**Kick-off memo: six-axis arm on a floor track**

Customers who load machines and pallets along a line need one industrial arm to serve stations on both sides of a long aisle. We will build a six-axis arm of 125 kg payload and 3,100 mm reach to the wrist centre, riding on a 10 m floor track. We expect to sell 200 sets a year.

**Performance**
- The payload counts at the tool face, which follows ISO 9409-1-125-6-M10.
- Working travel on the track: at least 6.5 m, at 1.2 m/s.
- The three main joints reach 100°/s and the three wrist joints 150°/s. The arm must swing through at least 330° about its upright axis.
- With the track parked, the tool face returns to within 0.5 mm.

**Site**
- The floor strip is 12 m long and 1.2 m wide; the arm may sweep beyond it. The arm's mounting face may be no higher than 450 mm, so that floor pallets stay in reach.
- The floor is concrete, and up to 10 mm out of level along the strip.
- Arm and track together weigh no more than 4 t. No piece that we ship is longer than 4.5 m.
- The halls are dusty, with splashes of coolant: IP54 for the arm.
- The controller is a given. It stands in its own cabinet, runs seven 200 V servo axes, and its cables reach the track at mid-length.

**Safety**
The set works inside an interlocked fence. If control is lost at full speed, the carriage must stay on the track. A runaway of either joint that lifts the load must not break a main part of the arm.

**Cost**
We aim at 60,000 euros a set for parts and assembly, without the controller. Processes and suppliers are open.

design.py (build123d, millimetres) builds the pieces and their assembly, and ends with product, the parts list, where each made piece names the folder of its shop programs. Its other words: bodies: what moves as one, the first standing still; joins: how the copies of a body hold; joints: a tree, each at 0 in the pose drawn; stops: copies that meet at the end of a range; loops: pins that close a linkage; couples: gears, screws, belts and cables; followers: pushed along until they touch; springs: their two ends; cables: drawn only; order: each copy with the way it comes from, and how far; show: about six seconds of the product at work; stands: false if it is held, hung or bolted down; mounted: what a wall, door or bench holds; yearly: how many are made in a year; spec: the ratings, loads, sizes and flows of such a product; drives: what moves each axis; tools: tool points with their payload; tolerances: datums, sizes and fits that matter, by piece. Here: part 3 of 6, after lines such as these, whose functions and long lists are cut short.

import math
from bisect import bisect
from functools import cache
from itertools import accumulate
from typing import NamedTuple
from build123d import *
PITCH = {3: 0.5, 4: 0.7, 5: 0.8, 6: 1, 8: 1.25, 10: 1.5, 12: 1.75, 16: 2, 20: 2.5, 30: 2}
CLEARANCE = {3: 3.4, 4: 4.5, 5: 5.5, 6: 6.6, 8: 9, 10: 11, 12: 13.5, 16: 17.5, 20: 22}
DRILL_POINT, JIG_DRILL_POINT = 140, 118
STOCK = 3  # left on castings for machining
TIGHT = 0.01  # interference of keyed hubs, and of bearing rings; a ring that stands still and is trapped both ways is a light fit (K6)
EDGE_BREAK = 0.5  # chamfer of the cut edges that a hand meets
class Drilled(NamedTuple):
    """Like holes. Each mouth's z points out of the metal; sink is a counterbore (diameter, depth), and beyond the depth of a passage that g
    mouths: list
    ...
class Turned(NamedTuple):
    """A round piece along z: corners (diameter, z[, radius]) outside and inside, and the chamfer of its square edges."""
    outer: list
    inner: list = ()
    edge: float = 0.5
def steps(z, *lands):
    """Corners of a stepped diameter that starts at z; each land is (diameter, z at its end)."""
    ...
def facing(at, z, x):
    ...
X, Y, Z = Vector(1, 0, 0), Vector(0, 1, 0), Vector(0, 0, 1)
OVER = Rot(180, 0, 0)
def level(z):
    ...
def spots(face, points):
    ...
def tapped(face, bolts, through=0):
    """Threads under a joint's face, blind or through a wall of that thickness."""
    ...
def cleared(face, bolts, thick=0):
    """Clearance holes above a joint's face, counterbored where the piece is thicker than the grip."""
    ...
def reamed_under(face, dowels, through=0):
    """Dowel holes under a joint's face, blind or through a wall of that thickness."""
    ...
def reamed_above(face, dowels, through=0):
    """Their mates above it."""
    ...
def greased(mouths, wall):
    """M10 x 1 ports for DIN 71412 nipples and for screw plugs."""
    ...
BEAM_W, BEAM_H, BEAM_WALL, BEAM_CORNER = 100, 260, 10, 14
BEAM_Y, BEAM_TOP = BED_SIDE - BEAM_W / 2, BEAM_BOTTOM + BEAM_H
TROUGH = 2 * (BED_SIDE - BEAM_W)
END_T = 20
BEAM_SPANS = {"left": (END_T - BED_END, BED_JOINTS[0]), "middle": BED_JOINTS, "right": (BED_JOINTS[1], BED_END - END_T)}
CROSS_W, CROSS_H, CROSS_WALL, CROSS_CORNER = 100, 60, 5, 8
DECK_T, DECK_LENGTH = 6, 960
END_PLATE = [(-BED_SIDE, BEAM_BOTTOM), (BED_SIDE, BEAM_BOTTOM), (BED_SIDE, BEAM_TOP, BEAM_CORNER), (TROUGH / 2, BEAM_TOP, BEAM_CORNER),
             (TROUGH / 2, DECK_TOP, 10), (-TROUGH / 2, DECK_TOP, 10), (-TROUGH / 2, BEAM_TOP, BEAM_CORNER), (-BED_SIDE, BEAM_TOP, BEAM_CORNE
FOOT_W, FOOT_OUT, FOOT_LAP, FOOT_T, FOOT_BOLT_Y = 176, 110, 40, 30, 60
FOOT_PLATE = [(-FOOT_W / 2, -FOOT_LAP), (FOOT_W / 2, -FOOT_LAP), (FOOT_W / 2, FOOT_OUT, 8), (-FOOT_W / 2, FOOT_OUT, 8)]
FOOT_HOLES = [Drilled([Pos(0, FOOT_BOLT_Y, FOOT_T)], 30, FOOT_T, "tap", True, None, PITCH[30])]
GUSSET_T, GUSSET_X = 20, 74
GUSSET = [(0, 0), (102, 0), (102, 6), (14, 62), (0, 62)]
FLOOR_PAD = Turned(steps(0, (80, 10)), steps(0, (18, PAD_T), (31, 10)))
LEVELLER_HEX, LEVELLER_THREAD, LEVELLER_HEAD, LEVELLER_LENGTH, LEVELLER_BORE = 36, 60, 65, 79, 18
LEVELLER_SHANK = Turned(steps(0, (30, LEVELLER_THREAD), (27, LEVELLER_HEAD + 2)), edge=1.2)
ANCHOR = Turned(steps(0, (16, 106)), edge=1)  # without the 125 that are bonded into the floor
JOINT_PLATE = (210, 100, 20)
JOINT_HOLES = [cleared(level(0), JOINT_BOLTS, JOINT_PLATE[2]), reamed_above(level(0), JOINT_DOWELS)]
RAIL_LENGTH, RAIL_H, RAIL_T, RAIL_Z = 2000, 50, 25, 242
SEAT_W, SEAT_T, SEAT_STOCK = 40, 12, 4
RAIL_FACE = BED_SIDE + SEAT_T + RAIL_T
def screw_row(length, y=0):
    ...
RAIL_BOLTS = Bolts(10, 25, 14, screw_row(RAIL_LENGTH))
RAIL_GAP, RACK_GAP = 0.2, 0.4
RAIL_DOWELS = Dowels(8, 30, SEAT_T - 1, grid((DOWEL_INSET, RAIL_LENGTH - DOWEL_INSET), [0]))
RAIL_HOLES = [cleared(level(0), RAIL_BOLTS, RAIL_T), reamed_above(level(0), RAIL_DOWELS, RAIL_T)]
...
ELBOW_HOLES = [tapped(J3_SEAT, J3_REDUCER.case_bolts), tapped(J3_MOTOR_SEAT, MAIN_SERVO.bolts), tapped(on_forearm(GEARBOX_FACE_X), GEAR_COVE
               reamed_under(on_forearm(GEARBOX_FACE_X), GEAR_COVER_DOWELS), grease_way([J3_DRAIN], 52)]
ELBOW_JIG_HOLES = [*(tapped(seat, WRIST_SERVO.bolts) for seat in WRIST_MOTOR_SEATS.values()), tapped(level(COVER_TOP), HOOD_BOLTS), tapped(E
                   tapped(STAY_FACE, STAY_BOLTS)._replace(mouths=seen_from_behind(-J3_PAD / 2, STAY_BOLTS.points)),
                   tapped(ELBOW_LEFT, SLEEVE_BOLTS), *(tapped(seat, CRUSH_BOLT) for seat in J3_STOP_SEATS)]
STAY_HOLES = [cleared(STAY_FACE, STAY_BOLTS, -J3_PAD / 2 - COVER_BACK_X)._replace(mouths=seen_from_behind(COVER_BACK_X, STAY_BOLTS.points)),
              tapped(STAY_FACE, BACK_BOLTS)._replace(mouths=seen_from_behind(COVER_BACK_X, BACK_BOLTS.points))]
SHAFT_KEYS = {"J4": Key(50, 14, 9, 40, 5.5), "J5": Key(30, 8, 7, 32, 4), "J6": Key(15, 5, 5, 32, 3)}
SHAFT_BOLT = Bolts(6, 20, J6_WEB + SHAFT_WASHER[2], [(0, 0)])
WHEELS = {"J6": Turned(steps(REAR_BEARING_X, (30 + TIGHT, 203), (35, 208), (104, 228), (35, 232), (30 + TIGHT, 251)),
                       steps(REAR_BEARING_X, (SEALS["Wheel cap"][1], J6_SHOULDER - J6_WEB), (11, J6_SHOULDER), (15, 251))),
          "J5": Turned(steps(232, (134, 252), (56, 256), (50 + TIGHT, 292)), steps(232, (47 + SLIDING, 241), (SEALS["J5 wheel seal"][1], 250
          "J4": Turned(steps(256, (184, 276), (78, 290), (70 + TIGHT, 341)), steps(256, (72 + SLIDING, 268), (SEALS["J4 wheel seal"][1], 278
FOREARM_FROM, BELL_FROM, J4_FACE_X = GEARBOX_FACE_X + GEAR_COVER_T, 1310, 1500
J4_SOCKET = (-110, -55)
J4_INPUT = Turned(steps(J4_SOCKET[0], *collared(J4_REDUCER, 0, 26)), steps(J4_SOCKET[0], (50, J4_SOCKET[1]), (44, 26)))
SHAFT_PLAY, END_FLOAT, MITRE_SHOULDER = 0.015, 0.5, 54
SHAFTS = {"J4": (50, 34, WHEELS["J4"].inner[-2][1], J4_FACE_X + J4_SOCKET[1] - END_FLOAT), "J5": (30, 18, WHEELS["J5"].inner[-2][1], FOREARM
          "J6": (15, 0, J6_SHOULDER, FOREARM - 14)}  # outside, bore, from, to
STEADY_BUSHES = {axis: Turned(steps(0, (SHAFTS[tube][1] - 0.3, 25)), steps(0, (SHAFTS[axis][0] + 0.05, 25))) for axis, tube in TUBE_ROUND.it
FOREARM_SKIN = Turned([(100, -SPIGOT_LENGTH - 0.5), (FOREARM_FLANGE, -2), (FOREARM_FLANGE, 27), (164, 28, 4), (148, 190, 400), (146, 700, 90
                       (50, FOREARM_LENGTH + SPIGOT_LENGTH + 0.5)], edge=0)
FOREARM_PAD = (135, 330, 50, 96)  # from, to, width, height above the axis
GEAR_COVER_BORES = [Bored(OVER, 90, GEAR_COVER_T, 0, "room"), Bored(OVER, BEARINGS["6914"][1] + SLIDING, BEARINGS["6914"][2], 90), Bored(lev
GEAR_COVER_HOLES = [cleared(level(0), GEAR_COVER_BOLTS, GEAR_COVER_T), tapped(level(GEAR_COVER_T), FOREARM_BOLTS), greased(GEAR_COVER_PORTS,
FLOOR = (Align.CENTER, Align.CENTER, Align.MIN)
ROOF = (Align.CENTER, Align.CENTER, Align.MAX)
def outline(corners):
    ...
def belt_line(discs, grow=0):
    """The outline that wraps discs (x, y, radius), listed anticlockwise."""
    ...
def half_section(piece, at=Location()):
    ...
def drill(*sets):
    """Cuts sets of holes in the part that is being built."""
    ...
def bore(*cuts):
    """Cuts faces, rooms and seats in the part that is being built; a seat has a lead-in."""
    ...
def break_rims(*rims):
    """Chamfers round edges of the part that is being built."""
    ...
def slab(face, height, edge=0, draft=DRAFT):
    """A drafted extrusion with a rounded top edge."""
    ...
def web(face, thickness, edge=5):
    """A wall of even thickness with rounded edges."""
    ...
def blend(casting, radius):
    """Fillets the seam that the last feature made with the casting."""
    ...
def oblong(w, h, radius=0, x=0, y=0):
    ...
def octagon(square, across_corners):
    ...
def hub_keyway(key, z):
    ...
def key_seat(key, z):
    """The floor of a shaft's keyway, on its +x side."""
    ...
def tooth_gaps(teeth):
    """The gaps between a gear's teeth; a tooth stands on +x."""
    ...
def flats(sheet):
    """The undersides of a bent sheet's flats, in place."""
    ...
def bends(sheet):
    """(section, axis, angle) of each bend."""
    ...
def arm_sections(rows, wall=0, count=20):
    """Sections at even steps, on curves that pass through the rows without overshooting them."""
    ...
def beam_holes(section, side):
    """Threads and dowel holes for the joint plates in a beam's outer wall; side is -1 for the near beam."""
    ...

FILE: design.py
def make_beam(section, side):
    start, end = BEAM_SPANS[section]
    with BuildPart() as beam:
        with BuildSketch(Plane.YZ):
            RectangleRounded(BEAM_W, BEAM_H, BEAM_CORNER)
            RectangleRounded(BEAM_W - 2 * BEAM_WALL, BEAM_H - 2 * BEAM_WALL, BEAM_CORNER - BEAM_WALL, mode=Mode.SUBTRACT)
        extrude(amount=end - start)
        drill(*beam_holes(section, side))
    return beam.part


def make_cross_member():
    with BuildPart() as member:
        with BuildSketch(Plane.YZ):
            RectangleRounded(CROSS_W, CROSS_H, CROSS_CORNER)
            RectangleRounded(CROSS_W - 2 * CROSS_WALL, CROSS_H - 2 * CROSS_WALL, CROSS_CORNER - CROSS_WALL, mode=Mode.SUBTRACT)
        extrude(amount=TROUGH)
    return member.part


def end_plate_holes():
    return [tapped(Pos(side * BEAM_Y, 0, END_T), POST_BOLTS, END_T) for side in (-1, 1)]


def make_end_plate():
    with BuildPart() as plate:
        extrude(outline(END_PLATE), END_T)
        chamfer(plate.edges().filter_by(Axis.Z, reverse=True), EDGE_BREAK)
        drill(*end_plate_holes())
    return plate.part


def deck_holes():
    """Every plate can take the chain's fixed end and the earth screw."""
    return [tapped(level(DECK_T), TRAY_BOLTS, DECK_T), tapped(Pos(CHAIN_FIXED_X - 500, 0, DECK_T), CHAIN_BOLTS, DECK_T),
            tapped(Pos(*BED_EARTH, DECK_T) * Pos(500, 0), EARTH_BOLT, DECK_T)]


def make_deck_plate():
    with BuildPart() as plate:
        Box(DECK_LENGTH, TROUGH, DECK_T, align=FLOOR)
        drill(*deck_holes())
    return plate.part


def make_foot_plate():
    with BuildPart() as plate:
        extrude(outline(FOOT_PLATE), FOOT_T)
        drill(*FOOT_HOLES)
    return plate.part


def make_gusset():
    with BuildPart() as gusset:
        extrude(outline(GUSSET), GUSSET_T)
    return gusset.part


def make_levelling_bolt():
    with BuildPart() as bolt:
        with BuildSketch(Plane.XY.offset(LEVELLER_HEAD)):
            RegularPolygon(LEVELLER_HEX / 2, 6, major_radius=False)
        extrude(amount=LEVELLER_LENGTH - LEVELLER_HEAD)
        revolve(half_section(LEVELLER_SHANK), Axis.Z)
        Cylinder(LEVELLER_BORE / 2, LEVELLER_LENGTH, align=FLOOR, mode=Mode.SUBTRACT)
    return bolt.part


def make_floor_pad():
    with BuildPart() as pad:
        revolve(half_section(FLOOR_PAD), Axis.Z)
    return pad.part


def make_anchor():
    with BuildPart() as stud:
        revolve(half_section(ANCHOR), Axis.Z)
    return stud.part


def make_joint_plate():
    with BuildPart() as plate:
        Box(*JOINT_PLATE, align=FLOOR)
        drill(*JOINT_HOLES)
    return plate.part


def rail_seat_holes(length):
    dowels = [(start + x, y) for start in range(0, length, RAIL_LENGTH) for x, y in RAIL_DOWELS.points if start + x < length]
    return [tapped(level(SEAT_T), RAIL_BOLTS._replace(points=screw_row(length)), SEAT_T), reamed_under(level(SEAT_T), RAIL_DOWELS._replace(points=dowels), SEAT_T)]


def make_rail_seat(length):
    with BuildPart() as seat:
        Box(length, SEAT_W, SEAT_T, align=(Align.MIN, Align.CENTER, Align.MIN))
        drill(*rail_seat_holes(length))
    return seat.part


def rack_seat_holes(section):
    start, end = RACK_SPANS[section]

    def along(like):
        return like._replace(points=[(rack + x, y) for rack in range(RACK_FROM, RACK_TO, RACK_LENGTH) for x, y in like.points if start < rack + x < end])

    face = Pos(-start, RACK_TIP_Y - RACK_SEAT_Y, SEAT_T)
    return [tapped(face, along(RACK_BOLTS), SEAT_T), reamed_under(face, along(RACK_DOWELS), SEAT_T)]


def make_rack_seat(section):
    start, end = RACK_SPANS[section]
    with BuildPart() as seat:
        Box(end - start, SEAT_W, SEAT_T, align=(Align.MIN, Align.CENTER, Align.MIN))
        drill(*rack_seat_holes(section))
    return seat.part


def make_rail():
    with BuildPart() as rail:
        with Locations((RAIL_GAP / 2, 0)):
            Box(RAIL_LENGTH - RAIL_GAP, RAIL_H, RAIL_T, align=(Align.MIN, Align.CENTER, Align.MIN))
        drill(*RAIL_HOLES)
    return rail.part


def make_rack():
    lean, slope = math.tan(math.radians(RACK_HELIX)), math.tan(math.radians(20)) / math.cos(math.radians(RACK_HELIX))
    gap = [(side * (RACK_PITCH / 4 - y * slope), y) for side, y in ((-1, -4), (1, -4), (1, 1.25 * RACK_MODULE), (-1, 1.25 * RACK_MODULE))]
    with BuildPart() as rack:
        with Locations((RACK_GAP / 2, 0)):
            Box(RACK_LENGTH - RACK_GAP, RACK_SIDE, RACK_SIDE, align=Align.MIN)
        with BuildSketch(Plane.XY.offset(-1)):
            with Locations([(x - lean * (RACK_SIDE / 2 + 1), RACK_MODULE) for x in range(0, RACK_LENGTH + 1, RACK_PITCH)]):
                Polygon(*gap, align=None)
        extrude(amount=(RACK_SIDE + 2) * math.hypot(1, lean), dir=(lean, 0, 1), mode=Mode.SUBTRACT)
        drill(*RACK_HOLES)
    return rack.part

def make_stop_post():
    with BuildPart() as post:
        extrude(outline(POST), POST_T)
        drill(*POST_HOLES)
    return post.part


def make_buffer():
    with BuildPart() as buffer:
        revolve(half_section(BUFFER), Axis.Z)
    return buffer.part


def make_dog():
    with BuildPart() as dog:
        Box(*DOG, align=FLOOR)
    return dog.part


def make_striker():
    with BuildPart() as striker:
        extrude(outline(STRIKER), STRIKER_T / 2, both=True)
    return striker.part


def make_bent_sheet(sheet):
    """Tray, brackets and covers: flats and the bends between them."""
    # The edges of a blank that is too large to tumble are dressed to 0.3 on a belt before it is bent; all are drawn square
    with BuildPart() as piece:
        for flat in flats(sheet):
            extrude(flat, sheet.t)
        for section, axis, angle in bends(sheet):
            revolve(section, axis, angle)
    return piece.part


def chain_plates(pivot, root, outer):
    """A link's two side plates, from its solid middle to the round end about a pivot."""
    tip = pivot + math.copysign(CHAIN_H / 2, pivot - root)
    plate = outline([(root, -CHAIN_H / 2), (tip, -CHAIN_H / 2, CHAIN_H / 2), (tip, CHAIN_H / 2, CHAIN_H / 2), (root, CHAIN_H / 2)])
    y = CHAIN_W / 2 - (CHAIN_PLATE / 2 if outer else CHAIN_CHEEK - CHAIN_PLATE / 2)
    return [Plane.XZ.offset(side * y - CHAIN_PLATE / 2) * plate for side in (-1, 1)]


def make_chain_link(holes=True, pins=True):
    """From its holes at the origin to its pins at one pitch along x. An end bracket has a floor in place of either."""
    start = CHAIN_H / 2 + 1 if holes else CHAIN_PITCH - CHAIN_END
    end = CHAIN_PITCH - CHAIN_H / 2 - 1 if pins else CHAIN_END
    cheeks = [Pos(0, side * (CHAIN_W - CHAIN_CHEEK) / 2) for side in (-1, 1)]
    width, thick, sunk = CHAIN_BAR
    with BuildPart() as link:
        with Locations([at * Pos((start + end) / 2, 0) for at in cheeks]):
            Box(end - start, CHAIN_CHEEK, CHAIN_H)
        if holes:
            extrude(chain_plates(0, start, True), CHAIN_PLATE)
            Cylinder(CHAIN_PIN / 2 + 0.2, CHAIN_W, rotation=(90, 0, 0), mode=Mode.SUBTRACT)
        if pins:
            extrude(chain_plates(CHAIN_PITCH, end, False), CHAIN_PLATE)
            with Locations([at * Pos(CHAIN_PITCH, 0) for at in cheeks]):
                Cylinder(CHAIN_PIN / 2, CHAIN_CHEEK - 2, rotation=(90, 0, 0))
        if holes and pins:
            with Locations([(CHAIN_PITCH / 2, 0, side * ((CHAIN_H - thick) / 2 - sunk)) for side in (-1, 1)]):
                Box(width, CHAIN_W - 2 * CHAIN_CHEEK - 1, thick)
                Box(end - start, CHAIN_W - CHAIN_CHEEK, thick)
        else:
            floor = CHAIN_FLOORS["fixed" if pins else "moving"]
            extrude(floor * outline(oblong(end - start, CHAIN_W - CHAIN_CHEEK, x=(end - start) / 2)), CHAIN_BOLTS.grip)
            drill(cleared(floor, CHAIN_BOLTS))
            with Locations(floor * Pos(RELIEF_X, 0, CHAIN_BOLTS.grip)):
                Box(*RELIEF[:2], CHAIN_H, align=FLOOR, mode=Mode.SUBTRACT)
    return link.part


def make_strain_relief():
    with BuildPart() as relief:
        Box(*RELIEF)
        for d, y in sum(CHAIN_CABLES.values(), []):
            with Locations(facing((0, y, 0), X, Y)):
                Hole(d / 2)
    return relief.part


# ======================================================================== the carriage
def block_frames():
    """The six roller blocks: three on the far side, then three on the near side."""
    return [Pos(x, 0) * Rot(0, 0, turn) for turn in (0, 180) for x in BLOCKS_X]


def carriage_holes():
    top = level(CARRIAGE_T)
    blocks = BLOCK_BOLTS._replace(points=[tuple(at.position)[:2] for frame in block_frames() for at in spots(frame, BLOCK_BOLTS.points)])
    dowels = reamed_under(top * Rot(0, 0, 180), BASE_DOWELS)
    mounts = MOUNT_BOLTS._replace(points=[tuple(at.position)[:2] for frame in MOUNTS for at in spots(frame * MOUNT_TOP, MOUNT_BOLTS.points)])
    return [tapped(top, BASE_BOLTS, CARRIAGE_T), dowels._replace(beyond=dowels.depth, tip=JIG_DRILL_POINT), cleared(level(0), blocks, CARRIAGE_T),
            tapped(top * Pos(PINION_X, PINION_Y), DRIVE_BOLTS, CARRIAGE_T), *(tapped(top * at, ADJUSTER_BOLTS) for at in ADJUSTERS), cleared(level(0), mounts, CARRIAGE_T)]


def carriage_jig_holes():
    top = level(CARRIAGE_T)
    return [tapped(top, BRACKET_BOLTS, CARRIAGE_T), Drilled([top * Pos(*GROMMET_AT)], GROMMET.outer[2][0], CARRIAGE_T, "drill", True),
            Drilled(spots(top, CARRIAGE_CLAMPS), 10, CARRIAGE_T, "tap", True, None, PITCH[10]), *(tapped(Pos(x, DOG_Y) * OVER, SWITCH_BOLTS) for x in SWITCHES_X)]


def carriage_blank():
    return Face(outline(CARRIAGE_PLATE).outer_wire(), [outline(oblong(*DRIVE_OPENING)).outer_wire()])


def make_carriage_plate():
    with BuildPart() as plate:
        extrude(carriage_blank(), CARRIAGE_T)
        chamfer(plate.edges().filter_by(Axis.Z, reverse=True), EDGE_BREAK)
        extrude(GUIDE_KEY_SEAT * key_seat(GUIDE_KEY, 0), GUIDE_KEY.h, mode=Mode.SUBTRACT)
        extrude([at * key_seat(MOUNT_SLOT, 0) for at in MOUNT_SLOTS_AT], MOUNT_SLOT.h, mode=Mode.SUBTRACT)
        drill(*carriage_holes(), *carriage_jig_holes())
    return plate.part


def drive_slots():
    return [at * belt_line([(0, side * DRIVE_SLIDE, CLEARANCE[DRIVE_BOLTS.d] / 2) for side in (-1, 1)]) for at in spots(level(DRIVE_T), DRIVE_BOLTS.points)]


def make_drive_plate():
    with BuildPart() as plate:
        with Locations((DRIVE_FROM, 0)):
            Box(DRIVE_TO - DRIVE_FROM, DRIVE_W, DRIVE_T, align=(Align.MIN, Align.CENTER, Align.MIN))
        extrude(drive_slots(), -DRIVE_T, mode=Mode.SUBTRACT)
        extrude(GUIDE_SLOT_AT * key_seat(GUIDE_SLOT, 0), GUIDE_SLOT.h, mode=Mode.SUBTRACT)
        bore(GEARBOX_SEAT)
        drill(*DRIVE_HOLES, *GALLERY_HOLES)
    return plate.part


def make_adjuster():
    with BuildPart() as block:
        Box(*ADJUSTER, align=FLOOR)
        drill(*ADJUSTER_HOLES)
    return block.part


def make_absorber_mount():
    with BuildPart() as mount:
        with Locations((0, -MOUNT_W / 2)):
            Box(MOUNT_W, MOUNT_W / 2 + MOUNT_H, MOUNT_L, align=(Align.CENTER, Align.MIN, Align.MAX))
        extrude(MOUNT_KEY_AT * key_seat(MOUNT_KEY, 0), MOUNT_KEY.h, mode=Mode.SUBTRACT)
        bore(MOUNT_RECESS)
        drill(MOUNT_THREAD, tapped(MOUNT_TOP, MOUNT_BOLTS))
    return mount.part


def make_absorber_body():
    """z = 0 is its front end; the rod points to +z."""
    core, (across, long) = ABSORBER_D - 2 * ABSORBER_PITCH, ABSORBER_FLATS
    with BuildPart() as body:
        revolve(half_section(Turned(steps(-ABSORBER_L, (core, ABSORBER_TAIL - ABSORBER_L), (ABSORBER_D, -ABSORBER_NOSE), (core, 0)), edge=0)), Axis.Z)
        with Locations([(0, side * (across + core) / 2, -ABSORBER_L) for side in (-1, 1)]):
            Box(core, core, long, align=FLOOR, mode=Mode.SUBTRACT)
        Cylinder(ABSORBER_ROD / 2 + 0.1, ABSORBER_STROKE + 2 * ABSORBER_ROD + 2, align=ROOF, mode=Mode.SUBTRACT)
    return body.part


def make_absorber_rod():
    """Drawn out, as its own spring holds it."""
    (d, high), neck = ABSORBER_BUTTON, ABSORBER_STROKE + ABSORBER_NOSE
    with BuildPart() as rod:
        revolve(half_section(Turned(steps(-2 * ABSORBER_ROD, (ABSORBER_ROD, neck), (d, neck + high)), edge=0)), Axis.Z)
        chamfer(rod.edges().group_by(Axis.Z)[-1], 0.3 * high)
    return rod.part


def make_absorber_nut():
    d, across, high = ABSORBER_NUT
    with BuildPart() as nut:
        with BuildSketch():
            Circle(across / 2)
            Circle(d / 2, mode=Mode.SUBTRACT)
            with PolarLocations(across / 2, 4):
                Rectangle(*ABSORBER_NUT_SLOT, mode=Mode.SUBTRACT)
        extrude(amount=high)
    return nut.part


def block_end(side, points):
    """Mouths at (y, z) on the end of a roller block that looks toward side * x."""
    return [facing((side * BLOCK_L / 2, y, z), X * side, Y) for y, z in points]


def block_holes():
    return [*(Drilled([at * level(ROLLER_GRIP)], d, ROLLER_GRIP, "ream", True) for at, d in ((TOP_STUD, TOP_ROLLER.stud), (LOWER_STUD, ROLLER_COLLAR[0]))),
            tapped(level(UNDER), BLOCK_BOLTS),
            *(tapped(level(0), bolts)._replace(mouths=block_end(side, bolts.points)) for side in (-1, 1) for bolts in (HOLDER_BOLTS, WIPER_BOLTS))]


def make_roller_block():
    with BuildPart() as block:
        with BuildSketch(Plane.YZ):
            Polygon((BLOCK_IN, BLOCK_BOTTOM), (BLOCK_IN + ROLLER_GRIP, BLOCK_BOTTOM), (BLOCK_IN + ROLLER_GRIP, BLOCK_STEP), (BLOCK_OUT, BLOCK_STEP), (BLOCK_OUT, UNDER),
                    (BLOCK_LIP, UNDER), (BLOCK_LIP, UNDER - BLOCK_LIP_T), (BLOCK_IN, UNDER - BLOCK_LIP_T), align=None)
        extrude(amount=BLOCK_L / 2, both=True)
        bore(BLOCK_POCKET)
        drill(*block_holes())
    return block.part


def make_side_holder():
    """z from the block's end, y up from the floor."""
    with BuildPart() as holder:
        with Locations((0, HOLDER_FROM)):
            Box(HOLDER_W, HOLDER_TO - HOLDER_FROM, HOLDER_BACK, align=(Align.CENTER, Align.MIN, Align.MIN))
        with Locations((0, HOLDER_SHELF)):
            Box(HOLDER_W, ROLLER_GRIP, HOLDER_REACH, align=(Align.CENTER, Align.MIN, Align.MIN))
        drill(*HOLDER_HOLES)
    return holder.part


def make_roller_stud(size, *collar):
    """z = 0 is its shoulder; the roller runs at -z."""
    with BuildPart() as stud:
        lands = steps(-size.w - 2, (size.shoulder, 1 - size.w), (size.shoulder - 6, -3), (size.shoulder, 0), *collar, (size.stud, size.reach))
        revolve(half_section(Turned(lands)), Axis.Z)
    return stud.part


def make_roller(size):
    with BuildPart() as roller:
        inside = steps(-size.w - 1, (size.shoulder + 0.2, 1.1 - size.w), (size.shoulder - 5.94, -3.1), (size.shoulder + 0.2, -1))
        revolve(half_section(Turned(steps(-size.w - 1, (size.d, -1)), inside)), Axis.Z)
    return roller.part


def wiper_outline(gap):
    inner, half = RAIL_FACE + gap, RAIL_H / 2 + gap
    return [(WIPER_FROM, -WIPER_HALF), (WIPER_TO, -WIPER_HALF, 4), (WIPER_TO, WIPER_HALF, 4), (WIPER_FROM, WIPER_HALF),
            (WIPER_FROM, half), (inner, half), (inner, -half), (WIPER_FROM, -half)]


def make_wiper(thickness, gap):
    """The felt that lies on three faces of the rail, and the plate that holds it."""
    with BuildPart() as wiper:
        extrude(outline(wiper_outline(gap)), thickness)
        with Locations([(y, z - RAIL_Z) for y, z in WIPER_BOLTS.points]):
            Hole(CLEARANCE[WIPER_BOLTS.d] / 2)
    return wiper.part


def helical_gaps(teeth):
    twist = math.degrees(teeth.z1 * math.tan(math.radians(teeth.helix)) / teeth.radius)
    return [Solid.extrude_linear_with_rotation(gap, (0, 0, 0), (0, 0, teeth.z1), twist) for gap in tooth_gaps(teeth)]


def make_track_pinion():
    with BuildPart() as pinion:
        revolve(half_section(TRACK_PINION), Axis.Z)
        add(helical_gaps(PINION_TEETH), mode=Mode.SUBTRACT)
        extrude(hub_keyway(PINION_KEY, 0), TRACK_PINION.outer[-1][1], mode=Mode.SUBTRACT)
    return pinion.part


def make_felt_pinion():
    with BuildPart() as pinion:
        revolve(half_section(FELT_PINION), Axis.Z)
        add(helical_gaps(FELT_TEETH), mode=Mode.SUBTRACT)
    return pinion.part


def make_felt_axle():
    with BuildPart() as axle:
        revolve(half_section(FELT_AXLE), Axis.Z)
        with BuildSketch():
            RegularPolygon(11, 6, major_radius=False)
        extrude(amount=-10)
        with Locations(FELT_FEED * level(-FEED_BORE)):
            Cylinder(FEED_BORE / 2, -FELT_FROM, align=FLOOR, mode=Mode.SUBTRACT)
        with Locations(FELT_FEED * Rot(90, 0, 0)):
            Hole(FEED_BORE / 2 - 0.5)
    return axle.part


def make_pinion_washer():
    with BuildPart() as washer:
        revolve(half_section(PINION_WASHER), Axis.Z)
    return washer.part


def make_gearbox_case():
    square, thick = GEARBOX_ADAPTER
    with BuildPart() as case:
        Cylinder(GEARBOX_PILOT / 2 - 0.02, 15, align=ROOF)
        extrude(outline(oblong(GEARBOX_SQUARE, GEARBOX_SQUARE, 10)), GEARBOX_BOLTS.grip)
        extrude(outline(octagon(GEARBOX_SQUARE - 2, 144)), GEARBOX_H - thick)
        extrude(level(GEARBOX_H - thick) * outline(oblong(square, square, 10)), thick)
        room = steps(-16, (55.1, GEARBOX_H - 102), (60.1, GEARBOX_H - 22), (50.1, GEARBOX_H - 11), (TRACK_SERVO.pilot, GEARBOX_H + 1))
        revolve(half_section(Turned(room, edge=0)), Axis.Z, mode=Mode.SUBTRACT)
        drill(GEARBOX_THREADS, cleared(level(0), GEARBOX_BOLTS, GEARBOX_H))
    return case.part


def make_gearbox_output():
    with BuildPart() as shaft:
        revolve(half_section(Turned(steps(PINION_Z + 1 - GEARBOX_Z, (PINION_KEY.shaft, PINION_Z + TRACK_PINION.outer[-1][1] - GEARBOX_Z), (55, GEARBOX_H - 99)))), Axis.Z)
        extrude(key_seat(PINION_KEY, PINION_Z + 27 - GEARBOX_Z), PINION_KEY.h)
        drill(OUTPUT_THREAD)
    return shaft.part


def make_input_sleeve(profile):
    """A reducer's input gear, keyed on the motor's shaft; z runs from the motor's face."""
    (_, start), (_, end) = profile.inner[:2]
    with BuildPart() as sleeve:
        revolve(half_section(profile), Axis.Z)
        extrude(hub_keyway(MAIN_SERVO.key, start), end - start, mode=Mode.SUBTRACT)
    return sleeve.part


def make_chain_bracket():
    with BuildPart() as bracket:
        add(make_bent_sheet(CHAIN_BRACKET))
        drill(*BRACKET_HOLES)
    return bracket.part


def make_limit_switch():
    with BuildPart() as switch:
        extrude(outline(oblong(*SWITCH[:2], 3)), SWITCH[2])
        drill(cleared(level(0), SWITCH_BOLTS, SWITCH[2]))
    return switch.part


def make_dispenser():
    with BuildPart() as dispenser:
        revolve(half_section(DISPENSER), Axis.Z)
    return dispenser.part


# ======================================================================== motors and reducers
def seal_groove(d):
    width, depth = SEAL_GROOVE
    return Plane.XZ * outline(oblong(2 * depth, width, x=d / 2, y=-SEAL_DEPTH))


def brake_from(servo):
    return servo.length - 48


def sockets(servo):
    """The faces of the power socket and the encoder's."""
    return facing((servo.square / 2 + 13, 0, servo.length - 30), X, -Z), facing((0.31 * servo.square + 16, 0, servo.length + 28), X, -Z)


def make_angle_plug(plug):
    nut, body = 1.3 * plug.thread, 1.15 * plug.thread
    with BuildPart() as piece:
        revolve(half_section(Turned([*steps(-plug.grip, (nut, 0.3 * plug.rise)), (body, 0.3 * plug.rise), (body, 1.8 * plug.rise, body / 6), (body / 2, 1.8 * plug.rise)],
                                    steps(-plug.grip, (plug.thread, 0), (0, 1.8 * plug.rise))), Rot(0, 0, 180)), Axis.Z)
        with Locations(facing((0, 0, plug.rise), X, Z)):
            Cylinder(0.4 * plug.thread, plug.reach, align=FLOOR)
    return piece.part


def make_stator(servo):
    """Flange, wound stack and rear shield, with the power socket on +x. The shaft points to -z."""
    room = steps(-PILOT_LENGTH - 1, (servo.key.shaft + 8.1, 24), (0.56 * servo.square, brake_from(servo) - 14), (servo.key.shaft + 0.1, brake_from(servo)), (0.7 * servo.square, servo.length + 1))
    with BuildPart() as stator:
        revolve(half_section(Turned(steps(-PILOT_LENGTH, (servo.pilot - 0.04, 1)))), Axis.Z)
        extrude(outline(oblong(servo.square, servo.square, 12)), servo.flange)
        extrude(outline(octagon(servo.square - 2, servo.square - 1)), servo.length)
        with Locations(sockets(servo)[0]):
            Cylinder(servo.plug.thread / 2, 16, align=ROOF)
        revolve(half_section(Turned(room, edge=0)), Axis.Z, mode=Mode.SUBTRACT)
        revolve(seal_groove(servo.pilot), Axis.Z, mode=Mode.SUBTRACT)
        drill(cleared(level(0), servo.bolts))
    return stator.part


def shaft_thread(servo):
    return Drilled([level(-servo.shaft_length) * OVER], servo.draw_bolt, 2.4 * servo.draw_bolt, "tap", False, None, PITCH[servo.draw_bolt])


def make_rotor(servo):
    key = servo.key
    with BuildPart() as rotor:
        lands = steps(-servo.shaft_length, (key.shaft, -12), (key.shaft + 8, 24.2), (0.56 * servo.square - 2, brake_from(servo) - 14.2), (key.shaft, servo.length - 4), (12, servo.length + 14))
        revolve(half_section(Turned(lands)), Axis.Z)
        extrude(key_seat(key, 3 + key.length / 2 - servo.shaft_length), key.h)
        drill(shaft_thread(servo))
    return rotor.part


def make_brake(servo):
    with BuildPart() as brake:
        revolve(half_section(Turned(steps(brake_from(servo), (0.7 * servo.square, servo.length)), steps(brake_from(servo), (servo.key.shaft + 0.4, servo.length)))), Axis.Z)
    return brake.part


def make_encoder(servo):
    """The absolute encoder in its red cap, with its socket on +x."""
    with BuildPart() as encoder:
        add(slab(level(servo.length) * outline(octagon(servo.square - 4, servo.square - 3)), 14, 3))
        add(slab(level(servo.length + 10) * outline(oblong(0.62 * servo.square, 0.56 * servo.square, 28)), servo.cap - 10, 10, 8))
        with Locations(sockets(servo)[1]):
            Cylinder(ENCODER_PLUG.thread / 2, 26, align=ROOF)
        with Locations(level(servo.length)):
            Cylinder(6.2, 15, align=FLOOR, mode=Mode.SUBTRACT)
    return encoder.part


def slip(d):
    """A spigot that goes into a milled seat by hand."""
    return round(d - 0.06 - d / 4000, 2)


def main_bearing_band(reducer):
    """Between these heights the carrier's shoulder lies in the case, on the two main bearings."""
    return max(reducer.spigot[1], reducer.carrier[1]) + 18, reducer.top - 8


def make_reducer_case(reducer):
    (flange, thick), (spigot, low), d = reducer.flange, reducer.spigot, reducer.carrier[0]
    a, b = main_bearing_band(reducer)
    outside = steps(low, (slip(spigot), 0), (flange, thick), *[(spigot, reducer.top)] * (reducer.top > thick))
    with BuildPart() as case:
        revolve(half_section(Turned(outside, steps(low, (d + 0.1, a - 0.05), (d + 8.1, b + 0.05), (d + 0.1, reducer.top)), 1)), Axis.Z)
        revolve(seal_groove(spigot), Axis.Z, mode=Mode.SUBTRACT)
        drill(cleared(level(0), reducer.case_bolts._replace(grip=min(reducer.case_bolts.grip, thick)), thick))
    return case.part


def carrier_face(reducer):
    """The carrier's joint face, its z toward the screws' heads."""
    _, low, high = reducer.carrier
    return level(low) if reducer is J5_REDUCER else level(high) * OVER if reducer.bolted_through else level(high)


def make_reducer_carrier(reducer):
    d, low, high = reducer.carrier
    a, b = main_bearing_band(reducer)
    face, bolts = carrier_face(reducer), reducer.carrier_bolts
    with BuildPart() as carrier:
        revolve(half_section(Turned(steps(low, (slip(d), a), (d + 8, b), (slip(d), high)), steps(low, (reducer.bore, low + 8), (reducer.bore + 6, low + 18), (reducer.bore, high)), 1)), Axis.Z)
        drill(cleared(face, bolts, high - low) if reducer.bolted_through else tapped(face, bolts))
        if reducer is J6_REDUCER:
            drill(reamed_under(face, FLANGE_DOWEL))
    return carrier.part


def make_j1_input():
    with BuildPart() as shaft:
        revolve(half_section(J1_INPUT), Axis.Z)
        drill(J1_INPUT_THREADS)
    return shaft.part


def make_j4_input():
    with BuildPart() as shaft:
        revolve(half_section(J4_INPUT), Axis.Z)
        extrude(hub_keyway(SHAFT_KEYS["J4"], J4_SOCKET[0]), J4_SOCKET[1] - J4_SOCKET[0], mode=Mode.SUBTRACT)
    return shaft.part


def make_stub_input(profile, key, key_z):
    """A wrist reducer's input gear with its keyed stub, z from the mitre gear's apex."""
    with BuildPart() as shaft:
        revolve(half_section(profile), Axis.Z)
        extrude(key_seat(key, key_z), key.h)
    return shaft.part


# ======================================================================== base and turret
@cache
def base_skin():
    with BuildPart() as skin:
        add(slab(level(BASE_RELIEF) * outline(BASE_FOOT), BASE_FOOT_T - BASE_RELIEF, 4))
        add(slab(level(BASE_RELIEF) * OVER * outline(oblong(*BASE_RIM[0])), BASE_RELIEF + STOCK))
        add(slab(level(-STOCK) * outline(oblong(*BASE_RIM[1])), BASE_RELIEF + STOCK), mode=Mode.SUBTRACT)
        with Locations(BASE_EARTH * level(STOCK)):
            Cone(EARTH_BOSS[0] / 2, EARTH_BOSS[0] / 2 - 1, EARTH_BOSS[1] + STOCK, align=ROOF)
        for side in (-1, 1):
            add(slab(level(30) * outline(oblong(*BASE_RIB, 14, 0, side * BASE_RIB_Y)), BASE_RIB_H - 30, 6))
        add(slab(level(30) * outline(oblong(*DRAIN_RIB, 8, DRAIN_RIB_X)), DRAIN_RIB_H - 30, 1.5))
        revolve(half_section(BASE_CONE), Axis.Z)
        add(slab(level(30) * outline(BASE_BOX), BASE_BOX_H - 30, 12))
    return skin.part


@cache
def base_room():
    inside = [(x + (BASE_WALL if x == BASE_BOX[0][0] else -BASE_WALL), y - math.copysign(BASE_WALL, y), 12) for x, y, *_ in BASE_BOX]
    with BuildPart() as room:
        add(slab(level(-30) * outline(inside), BASE_BOX_H - BASE_WALL + 30, 3))
        with Locations(level(BASE_CEILING)):
            Cylinder(BASE_CONE.outer[-1][0] / 2, 60, align=FLOOR, mode=Mode.SUBTRACT)
        revolve(half_section(BASE_ROOM), Axis.Z)
        extrude(PANEL * outline(oblong(*PANEL_WINDOW, 10)), 26, both=True)
    return room.part


def drain_cut():
    return level(DRAIN_Z - DRAIN_SEAT_UNDER) * outline(oblong(*DRAIN_CUT, DRAIN_SEAT_X + DRAIN_CUT[0] / 2))


def make_base():
    with BuildPart() as base:
        add(base_skin())
        add(base_room(), mode=Mode.SUBTRACT)
        split(bisect_by=Plane.XY)
        bore(*BASE_BORES)
        extrude(drain_cut(), BASE_H - SUMP_Z, mode=Mode.SUBTRACT)
        drill(*BASE_CLAMPS, *BASE_HOLES)
    return base.part

def panel_threads():
    return [*(tapped(Pos(size.x, 0, PANEL_T), size.bolts, PANEL_T) for size in CONNECTORS.values()), tapped(Pos(BATTERY_X, 0, PANEL_T), BATTERY_BOLTS, PANEL_T),
            tapped(Pos(BOARD_X, 0, PANEL_T), BOARD_BOLTS, PANEL_T)]


def panel_blank():
    with BuildSketch() as flat:
        RectangleRounded(*PANEL_SIZE, 6)
        for size in CONNECTORS.values():
            with Locations((size.x, 0)):
                RectangleRounded(*size.cutout, 3, mode=Mode.SUBTRACT)
        with Locations((BATTERY_X, 0)):
            Circle(8, mode=Mode.SUBTRACT)
        with Locations(PANEL_BOLTS.points):
            Circle(CLEARANCE[PANEL_BOLTS.d] / 2, mode=Mode.SUBTRACT)
    return flat.face()


def make_connector_plate():
    with BuildPart() as plate:
        extrude(panel_blank(), PANEL_T)
        drill(*panel_threads())
    return plate.part


def make_plate_gasket():
    with BuildPart() as gasket:
        with BuildSketch():
            RectangleRounded(*PANEL_SIZE, 6)
            RectangleRounded(*PANEL_WINDOW, 10, mode=Mode.SUBTRACT)
            with Locations(PANEL_BOLTS.points):
                Circle(CLEARANCE[PANEL_BOLTS.d] / 2, mode=Mode.SUBTRACT)
        extrude(amount=GASKET_T)
    return gasket.part


def make_encoder_board():
    with BuildPart() as board:
        Box(*BOARD_SIZE, align=FLOOR)
        drill(cleared(level(0), BOARD_BOLTS))
    return board.part


def make_board_spacer():
    with BuildPart() as spacer:
        with BuildSketch():
            RegularPolygon(STANDOFF[0] / 2, 6, major_radius=False)
        extrude(amount=STANDOFF[1])
        Cylinder(BOARD_BOLTS.d / 2, PANEL_T, align=ROOF)
        drill(STANDOFF_THREAD)
    return spacer.part


def make_harness_clip(d):
    """The screw stands at the origin, and the cables run along x."""
    centre = CLIP_CENTRES[d]
    with BuildPart() as clip:
        extrude(outline(oblong(CLIP_W, centre[1] + 14, 4, y=centre[1] / 2 - 2)), CLIP_BOLT.grip)
        with Locations(facing(centre, X, Z)):
            Cylinder(centre[2] - 0.5, CLIP_W - 1)
            Cylinder(d / 2, CLIP_W, mode=Mode.SUBTRACT)
        drill(cleared(level(0), CLIP_BOLT))
    return clip.part


def make_earth_lug():
    across, reach, barrel = EARTH_LUG
    with BuildPart() as lug:
        extrude(belt_line([(0, 0, across / 2), (reach - barrel, 0, barrel / 2)]), LUG_T)
        with Locations(facing((reach, 0, barrel / 2 + 0.2), X, Z)):
            Cylinder(barrel / 2, barrel, align=ROOF)
        drill(cleared(level(0), EARTH_BOLT))
    return lug.part


def make_pipe_grommet():
    """The pipe squeezes it onto each cable: it grips them, so that they twist along the pipe, and keeps dust and splashes out of the base."""
    with BuildPart() as grommet:
        revolve(half_section(PIPE_GROMMET), Axis.Z)
        for d, (x, y) in sum(BUNDLE.values(), []):
            with Locations((GROMMET_SPREAD * x, GROMMET_SPREAD * y + BUNDLE_Y)):
                Hole(d / 2)
    return grommet.part


def make_grommet():
    with BuildPart() as grommet:
        revolve(half_section(GROMMET), Axis.Z)
    return grommet.part


def make_socket(size):
    with BuildPart() as socket:
        extrude(outline(oblong(*size.flange, 4)), size.bolts.grip)
        extrude(outline(oblong(*size.body[:2], 4)), size.body[2])
        drill(cleared(level(0), size.bolts))
    return socket.part


def make_plug(size):
    with BuildPart() as plug:
        add(slab(outline(oblong(*size.body[:2], 10)), size.hood, 5, 3))
        Cylinder(16, size.hood + GLAND_H, align=FLOOR)
    return plug.part


def make_battery_box():
    with BuildPart() as box:
        extrude(outline(oblong(BATTERY_BOX[0], 104, 4)), BATTERY_BOLTS.grip)
        add(slab(outline(oblong(*BATTERY_BOX[:2], 10)), BATTERY_BOX[2], 4, 1))
        drill(cleared(level(0), BATTERY_BOLTS))
    return box.part


@cache
def turret_casting():
    floor = level(TURRET_Z)
    with BuildPart() as turret:
        add(web(Plane.XZ.offset(-PEDESTAL_Y[1]) * outline(PEDESTAL), PEDESTAL_Y[1] - PEDESTAL_Y[0], 8))
        extrude(Plane.XZ.offset(PEDESTAL_WEB - PEDESTAL_Y[1]) * outline(PEDESTAL_POCKET), 120, mode=Mode.SUBTRACT)
        add(slab(floor * Face(Wire.make_circle(TURRET_D / 2)), TURRET_DECK - TURRET_Z, 8))
        add(slab(floor * outline(DECK_OUTLINE), TURRET_DECK - TURRET_Z, 8))
        add(slab(floor * outline(WING_OUTLINE), TURRET_WING - TURRET_Z, 2))
        add(slab(floor * outline(oblong(J1_PAD, J1_PAD, 18, 0, J1_MOTOR_Y)), J1_MOTOR_Z + STOCK - TURRET_Z))
        blend(turret, 8)
        add(web(level(FORK_TAB_Z[0]) * outline(FORK_TAB), FORK_TAB_Z[1] - FORK_TAB_Z[0]))
        blend(turret, 4)
        add(slab(floor * outline(WING_PAD), WING_PAD_H, 2))
        # the balancer's two posts
        for side, back, y in ((LEFT_POST_SIDE, LEFT_POST_BACK, LEFT_POST_Y), (RIGHT_POST_SIDE, RIGHT_POST_BACK, RIGHT_POST_Y)):
            add(web(Plane.XZ.offset(-y) * outline(side), POST_WEB))
            add(web(Plane.YZ.offset(POST_BACK_X) * outline(back), POST_WEB))
        add([slab(facing((0, LEFT_POST_Y - 2, 0), Y, X) * outline(oblong(*pad)), TURRET_SIDE - LEFT_POST_Y + 2, 2) for pad in SIDE_PADS])
        for face in TRUNNION_FACES:
            revolve(half_section(Turned(steps(-POST_BOSS[1], (POST_BOSS[0], 0)), edge=4), face), face.z_axis)
        # the shoulder's drum, with its two stops and its ribs
        revolve(half_section(SHOULDER_DRUM, J2_SEAT * Rot(0, 0, 90)), J2_SEAT.z_axis)
        for lug in STOP_LUGS:
            add(web(lug * level(-STOP_LUG_T / 2) * outline(STOP_LUG), STOP_LUG_T, 3))
        for angle in SHOULDER_RIBS:
            add(web(J2_SEAT * Rot(0, 0, angle) * (Plane.XZ.offset(-SHOULDER_RIB_T / 2) * outline(SHOULDER_RIB)), SHOULDER_RIB_T))
        revolve(half_section(SHOULDER_ROOM, J2_SEAT * Rot(0, 0, 90)), J2_SEAT.z_axis, mode=Mode.SUBTRACT)
        add(slab(floor * outline(WING_POCKET), WING_ROOF - TURRET_Z, 8), mode=Mode.SUBTRACT)
        revolve(half_section(Turned(steps(TURRET_Z - 1, GEAR_ROOM, (PIPE_HOLE, TURRET_DECK + 1)), edge=0)), Axis.Z, mode=Mode.SUBTRACT)
        with Locations((0, J1_MOTOR_Y, PINION_ROOM[1])):
            Cylinder(PINION_ROOM[0] / 2, 140, align=FLOOR, mode=Mode.SUBTRACT)
    return turret.part


def make_turret():
    with BuildPart() as turret:
        add(turret_casting())
        with Locations(J1_MOTOR_SEAT):
            Box(J1_PAD, J1_PAD, 2 * STOCK, align=FLOOR, mode=Mode.SUBTRACT)
        bore(*TURRET_BORES)
        break_rims(*TURRET_RIMS)
        drill(*TURRET_CLAMPS, *TURRET_HOLES, *TRUNNION_HOLES, *TURRET_JIG_HOLES)
    return turret.part


def make_cable_pipe():
    with BuildPart() as pipe:
        revolve(half_section(CABLE_PIPE), Axis.Z)
        drill(cleared(level(0), PIPE_BOLTS))
    return pipe.part


def make_centre_gear():
    with BuildPart() as gear:
        revolve(half_section(CENTRE_GEAR), Axis.Z)
        extrude(tooth_gaps(CENTRE_TEETH), CENTRE_TEETH.z1 - CENTRE_TEETH.z0, mode=Mode.SUBTRACT)
        drill(*CENTRE_GEAR_HOLES)
    return gear.part


def keyway_span(profile):
    """A gear's keyway is broached right through."""
    return profile.inner[0][1], profile.inner[-1][1]


def make_spur_gear(profile, teeth, key=None):
    with BuildPart() as gear:
        revolve(half_section(profile), Axis.Z)
        extrude(tooth_gaps(teeth), teeth.z1 - teeth.z0, mode=Mode.SUBTRACT)
        if key:
            start, end = keyway_span(profile)
            extrude(hub_keyway(key, start), end - start, mode=Mode.SUBTRACT)
    return gear.part


# ======================================================================== upper arm and balancer
@cache
def upper_arm_skin():
    lug = [(0, 0, 150), (0, -CRANK, CRANK_LUG)]
    with BuildPart() as arm:
        revolve(half_section(J2_HUB), Axis.Z)
        add(slab(level(ARM_PARTING) * belt_line(lug), 14, 6))
        add(slab(level(ARM_PARTING) * Rot(0, 180, 0) * belt_line(lug), ARM_PARTING - CRANK_LUG_IN, 6))
        with Locations((0, -CRANK, ARM_PARTING)):
            Cone(CRANK_BOSS / 2 + 1, CRANK_BOSS / 2, J2_HUB_FACE + STOCK - ARM_PARTING, align=FLOOR)
        loft(arm_sections(ARM_ROWS))
        revolve(half_section(J3_HUB, Pos(UPPER_ARM, 0)), Axis((UPPER_ARM, 0, 0), Z))
        with Locations([(x, y, ARM_PARTING + 8) for x, y in ARM_COVER_BOLTS.points]):
            Cone(ARM_BOSS_D / 2 + 4, ARM_BOSS_D / 2, ARM_COVER_Y - ARM_PARTING - 8, align=FLOOR)
        blend(arm, 6)
        with Locations(spots(level(ARM_COVER_Y), STRAP_BOLTS.points)):
            Cone(ARM_BOSS_D / 2 + 4, ARM_BOSS_D / 2, ARM_COVER_Y - ARM_PARTING - 8, align=ROOF)
        blend(arm, 4)
        with Locations(ARM_CLIP, J3_CLIP):
            Cone(ARM_BOSS_D / 2 + 3, ARM_BOSS_D / 2, 24, align=ROOF)
        blend(arm, 3)
        with Locations(spots(level(ARM_PAD_Y), ARM_PADS)):
            Cone(ARM_BOSS_D / 2 + 3, ARM_BOSS_D / 2, 30, align=ROOF)
        blend(arm, 3)
        ear = Pos(UPPER_ARM, 0, ARM_PARTING) * belt_line([(0, 0, 110), (*J3_STOP_AT, J3_EAR)])
        add([slab(ear, J3_EAR_Y - ARM_PARTING, 6), slab(-ear, ARM_PARTING - J3_HUB_IN)])
        revolve(half_section(STOP_BOSS, Pos(STOP_PIN_AT)), Axis(STOP_PIN_AT, Z))
        for face in (STOP_PIN_FACE, J3_STOP_FACE):
            add(slab(face * OVER * Face(Wire.make_circle(STOP_SOCKET[0] / 2 - STOCK)), STOP_SOCKET[1] - STOCK, 5), mode=Mode.SUBTRACT)
        # each hub has a dish outside, and a grease room and the reducer's recess inside
        for x, inside, face, recess in ((0, J2_HUB_IN, J2_HUB_FACE, J2_RECESS), (UPPER_ARM, J3_HUB_IN, J3_HUB_FACE, J3_RECESS)):
            with Locations((x, 0, face - HUB_DISH_DEPTH)):
                Cone(HUB_DISH / 2, HUB_DISH / 2 + 3, 10, align=FLOOR, mode=Mode.SUBTRACT)
            add(slab(Pos(x, 0, inside - 1) * Face(Wire.make_circle(HUB_ROOM / 2)), face - HUB_DISH_DEPTH - HUB_WALL - inside + 1, 8), mode=Mode.SUBTRACT)
            add(slab(Pos(x, 0, inside - 1) * Face(Wire.make_circle(recess[0] / 2 - STOCK)), recess[1] + 1 - STOCK, 5), mode=Mode.SUBTRACT)
    return arm.part


def arm_windows():
    return [Solid.make_cone(ARM_WINDOW_D / 2 + 2, ARM_WINDOW_D / 2 - 2, 110, Plane((x, y, ARM_PARTING))) for x, y in ARM_WINDOWS]


@cache
def upper_arm_room():
    """The hollow of the beam, the gallery round the lower hub, and the two core holes."""
    with BuildPart() as room:
        revolve(half_section(HUB_GALLERY, Rot(0, 0, -40)), Axis.Z, 260)
        loft(arm_sections(ARM_ROOM_ROWS, ARM_WALL, 10))
        with Locations(STOP_PIN_FACE * OVER):
            Cylinder(STOP_BOSS.outer[0][0] / 2 - 1, STOP_SOCKET[1] + ARM_WALL, align=FLOOR, mode=Mode.SUBTRACT)
        add(arm_windows())
    return room.part


def clevis_gap():
    return Pos(0, -CLEVIS_ROOT - 80, BALANCER_Y - CLEVIS_GAP / 2) * outline(oblong(440, 160))


def make_upper_arm():
    with BuildPart() as arm:
        add(upper_arm_skin())
        add(upper_arm_room(), mode=Mode.SUBTRACT)
        extrude(clevis_gap(), CLEVIS_GAP, mode=Mode.SUBTRACT)
        bore(*ARM_BORES)
        break_rims(*ARM_RIMS)
        drill(greased(ARM_PORTS, HUB_WALL), *ARM_HOLES, *ARM_JIG_HOLES)
    return arm.part


def make_sleeve_strap():
    with BuildPart() as strap:
        extrude(belt_line([(x, y, STRAP_W / 2) for x, y in STRAP_BOLTS.points]), STRAP_BOLTS.grip)
        drill(cleared(level(0), STRAP_BOLTS))
    return strap.part


def make_stop_pin():
    with BuildPart() as pin:
        revolve(half_section(STOP_PIN), Axis.Z)
    return pin.part


def make_crush_cup(axis):
    with BuildPart() as cup:
        revolve(half_section(CRUSH_CUPS[axis]), Axis.Z)
    return cup.part


def make_crush_cap():
    with BuildPart() as cap:
        revolve(half_section(CRUSH_CAP), Axis.Z)
    return cap.part


def make_headed_pin(profile, ways):
    with BuildPart() as pin:
        revolve(half_section(profile), Axis.Z)
        drill(*PIN_HOLES, *ways)
    return pin.part


@cache
def balancer_skin():
    with BuildPart() as drum:
        revolve(half_section(BALANCER_DRUM, Rot(0, 0, 90)), Axis.Z)
        with Locations([facing((side * 110, 0, 0), X * side, Y) for side in (1, -1)]):
            Cone(BALANCER_BOSS[0] / 2 + 6, BALANCER_BOSS[0] / 2, BALANCER_BOSS[1] - 110, align=FLOOR)
        blend(drum, 8)
        add([slab(at * outline(oblong(*BALANCER_FOOT)), BALANCER_FOOT_H, 3) for at in BALANCER_FEET])
    return drum.part


def make_balancer_case():
    with BuildPart() as case:
        add(balancer_skin())
        revolve(half_section(BALANCER_ROOM, Rot(0, 0, 90)), Axis.Z, mode=Mode.SUBTRACT)
        bore(*BALANCER_BORES, *BUSH_SEATS)
        drill(*BALANCER_HOLES)
    return case.part


def make_balancer_cover():
    with BuildPart() as cover:
        revolve(half_section(BALANCER_COVER), Axis.Z)
        drill(cleared(level(0), BALANCER_BOLTS))
    return cover.part


def make_rod_guide():
    with BuildPart() as guide:
        revolve(half_section(ROD_GUIDE), Axis.Z)
    return guide.part


def make_balancer_cap():
    with BuildPart() as cap:
        Cylinder(BALANCER_CAP_D / 2, BALANCER_CAP_BOLTS.grip, align=FLOOR)
        drill(cleared(level(0), BALANCER_CAP_BOLTS))
    return cap.part


def make_piston():
    with BuildPart() as piston:
        revolve(half_section(PISTON), Axis.Z)
    return piston.part


def make_piston_rod():
    with BuildPart() as rod:
        revolve(half_section(PISTON_ROD), Axis.Z)
    return rod.part


def eye_outline():
    width, length = EYE_SHANK
    return belt_line([(0, 0, EYE_R), (4 - length, width / 2 - 4, 4), (4 - length, 4 - width / 2, 4)])


def make_rod_eye():
    with BuildPart() as eye:
        extrude(eye_outline(), EYE_W)
        bore(EYE_SEAT)
        drill(*EYE_HOLES)
    return eye.part


def make_spring(size):
    (wire, outside, _), (start, end) = SPRINGS[size], SPRING_SEATS[size]
    with BuildPart() as coil:
        with BuildSketch():
            Circle(outside / 2)
            Circle(outside / 2 - wire, mode=Mode.SUBTRACT)
        extrude(amount=end - start)
    return coil.part


# ======================================================================== elbow and forearm
@cache
def elbow_skin():
    with BuildPart() as elbow:
        # the gear case and the knee stand on the motor wall; they are cut to their outlines from behind and from the side
        extrude(on_forearm(GEAR_ROOM_X + 1.5) * Rot(0, -ELBOW_DRAFT, 0) * outline(oblong(900, 900)), -80)
        case = [*((y, z, radius + GEAR_CASE_WALL) for y, z, radius in GEAR_CASE), *KNEE_FOOT]
        add(on_forearm(MOTOR_WALL_X + 10) * slab(belt_line(case, 2), GEARBOX_FACE_X + STOCK - MOTOR_WALL_X - 10, draft=ELBOW_DRAFT))
        blend(elbow, 8)
        extrude(on_forearm(0) * outline(MOTOR_WALL), FOREARM_FROM, mode=Mode.INTERSECT)
        add(ELBOW_RIGHT * slab(outline(ELBOW_KNEE), 300, draft=ELBOW_DRAFT), mode=Mode.INTERSECT)
        # the neck, with the J3 motor's pad, and the drum
        add(ELBOW_RIGHT * slab(outline(ELBOW_NECK), NECK_T, 6, ELBOW_DRAFT))
        blend(elbow, 15)
        revolve(half_section(ELBOW_DRUM, J3_SEAT), J3_SEAT.z_axis)
        blend(elbow, 10)
        with Locations(spots(ELBOW_RIGHT, J3_REDUCER.case_bolts.points)):
            Cone(ELBOW_BOSS[0] / 2, ELBOW_BOSS[1] / 2, ELBOW_BOSS[2], align=FLOOR)
        with Locations(J3_DRAIN * level(STOCK)):
            Cone(*DRAIN_BOSS, align=ROOF)
        add(ELBOW_RIGHT * slab(outline([(x, -y, radius) for x, y, radius in J3_LUG]), J3_LUG_ROOT, 2, ELBOW_DRAFT))
        add(ELBOW_LEFT * slab(outline(J3_LUG), J3_LUG_H, 1, ELBOW_DRAFT))
        revolve(half_section(ELBOW_RIM, J3_SEAT), J3_SEAT.z_axis)
        revolve(half_section(REDUCER_WAY, J3_SEAT), J3_SEAT.z_axis, mode=Mode.SUBTRACT)
        add(ELBOW_LEFT * Rot(0, 0, ELBOW_TAB_ANGLE) * slab(outline(oblong(*ELBOW_TAB)), ELBOW_TAB_H, 3))
    return elbow.part

@cache
def elbow_rooms():
    """The gear room, the hollow of knee and neck with its window, and the drum's room: a core for each."""
    with BuildPart() as rooms:
        mirrored = [(-y, z, radius + 1) for y, z, radius in GEAR_CASE[::-1]]
        add(on_forearm(GEARBOX_FACE_X + STOCK) * Rot(0, 180, 0) * slab(belt_line(mirrored), GEARBOX_FACE_X + STOCK - GEAR_ROOM_X, 6, ELBOW_DRAFT))
        with Locations(on_forearm(GEAR_ROOM_X)):
            Cone(REAR_BOSS_D / 2 + 3, REAR_BOSS_D / 2, REAR_BEARING_X + 9 - GEAR_ROOM_X, align=FLOOR, mode=Mode.SUBTRACT)
        knee = slab(outline(KNEE_ROOM), KNEE_DEPTH).split(Plane(KNEE_FLOOR))
        neck = slab(outline(NECK_ROOM), NECK_T - 2 * KNEE_WALL, 8)
        with Locations(ELBOW_RIGHT * level(KNEE_WALL)):
            add(knee.fillet(12, knee.edges()))
            add(neck.fillet(8, neck.faces().sort_by(Axis.Z)[0].edges()))
        with Locations(KNEE_WINDOW):
            Cone(KNEE_WINDOW_D / 2, KNEE_WINDOW_D / 2 + 1, KNEE_WALL + 10, align=FLOOR)
        revolve(half_section(ELBOW_ROOM, J3_SEAT), J3_SEAT.z_axis)
    return rooms.part


def motor_lands():
    return [on_forearm(MOTOR_WALL_X) * OVER * outline(oblong(*land)) for land in MOTOR_LANDS]


def stay_land():
    return J3_MOTOR_SEAT * level(-STAY_LAND_DEPTH) * outline(oblong(*STAY_LAND))


def make_elbow_housing():
    with BuildPart() as elbow:
        add(elbow_skin())
        add(elbow_rooms(), mode=Mode.SUBTRACT)
        split(bisect_by=Plane.YZ.offset(GEARBOX_FACE_X), keep=Keep.BOTTOM)
        extrude(motor_lands(), WALL_STOCK, mode=Mode.SUBTRACT)
        extrude(stay_land(), STAY_LAND_DEPTH + STOCK, mode=Mode.SUBTRACT)
        bore(*ELBOW_BORES)
        drill(*ELBOW_CLAMPS, *ELBOW_HOLES, *ELBOW_JIG_HOLES)
    return elbow.part


def make_gear_cover():
    with BuildPart() as cover:
        extrude(belt_line(GEAR_CASE, GEAR_CASE_WALL), GEAR_COVER_T)
        chamfer(cover.edges().group_by(Axis.Z)[-1], EDGE_BREAK)
        bore(*GEAR_COVER_BORES)
        drill(*GEAR_COVER_HOLES, reamed_above(level(0), GEAR_COVER_DOWELS))
    return cover.part


def make_cover_stay():
    y0, y1, z0, z1 = STAY
    with BuildPart() as stay:
        with Locations((COVER_BACK_X, y0, z0)):
            Box(-J3_PAD / 2 - COVER_BACK_X, y1 - y0, z1 - z0, align=Align.MIN)
        drill(*STAY_HOLES)
    return stay.part


def make_sleeve_bracket():
    with BuildPart() as bracket:
        add(make_bent_sheet(SLEEVE_BRACKET))
        drill(*SLEEVE_BRACKET_HOLES)
    return bracket.part


def shaft_keys_z(axis):
    _, inside, start, end = SHAFTS[axis]
    inset = SHAFT_KEYS[axis].length / 2 + 3
    return inset, end - start - inset - (SEALS[f"{axis} tube seal"][2] + 1 if inside else 0)


def shaft_profile(axis):
    d, inside, start, end = SHAFTS[axis]
    hub, length = WHEELS[axis].inner[-1][1] - start, end - start
    return Turned([(d - 0.6, 0), *steps(0.3, (d + TIGHT, hub), (d - SHAFT_PLAY, length - 0.3)), (d - 0.6, length)], steps(0, (inside, length)), 0)


def shaft_end_hole(axis):
    """A tube's seat for its seal, or the thread in the inner shaft."""
    _, inside, start, end = SHAFTS[axis]
    return Drilled([level(end - start)], *SEALS[f"{axis} tube seal"][1:], tip=JIG_DRILL_POINT) if inside else tapped(OVER, SHAFT_BOLT)


def make_drive_shaft(axis):
    with BuildPart() as shaft:
        revolve(half_section(shaft_profile(axis), Rot(0, 0, 180)), Axis.Z)
        drill(shaft_end_hole(axis))
        for z in shaft_keys_z(axis):
            extrude(key_seat(SHAFT_KEYS[axis], z), SHAFT_KEYS[axis].h, mode=Mode.SUBTRACT)
    return shaft.part


def make_steady_bush(axis):
    with BuildPart() as bush:
        revolve(half_section(STEADY_BUSHES[axis]), Axis.Z)
    return bush.part


@cache
def forearm_skin():
    start, end, width, height = FOREARM_PAD
    with BuildPart() as tube:
        revolve(half_section(FOREARM_SKIN), Axis.Z)
        add(slab(facing((0, 66, (start + end) / 2), Y, Z) * outline(oblong(end - start, width, 14)), height - 66, 5, 8))
        blend(tube, 8)
    return tube.part
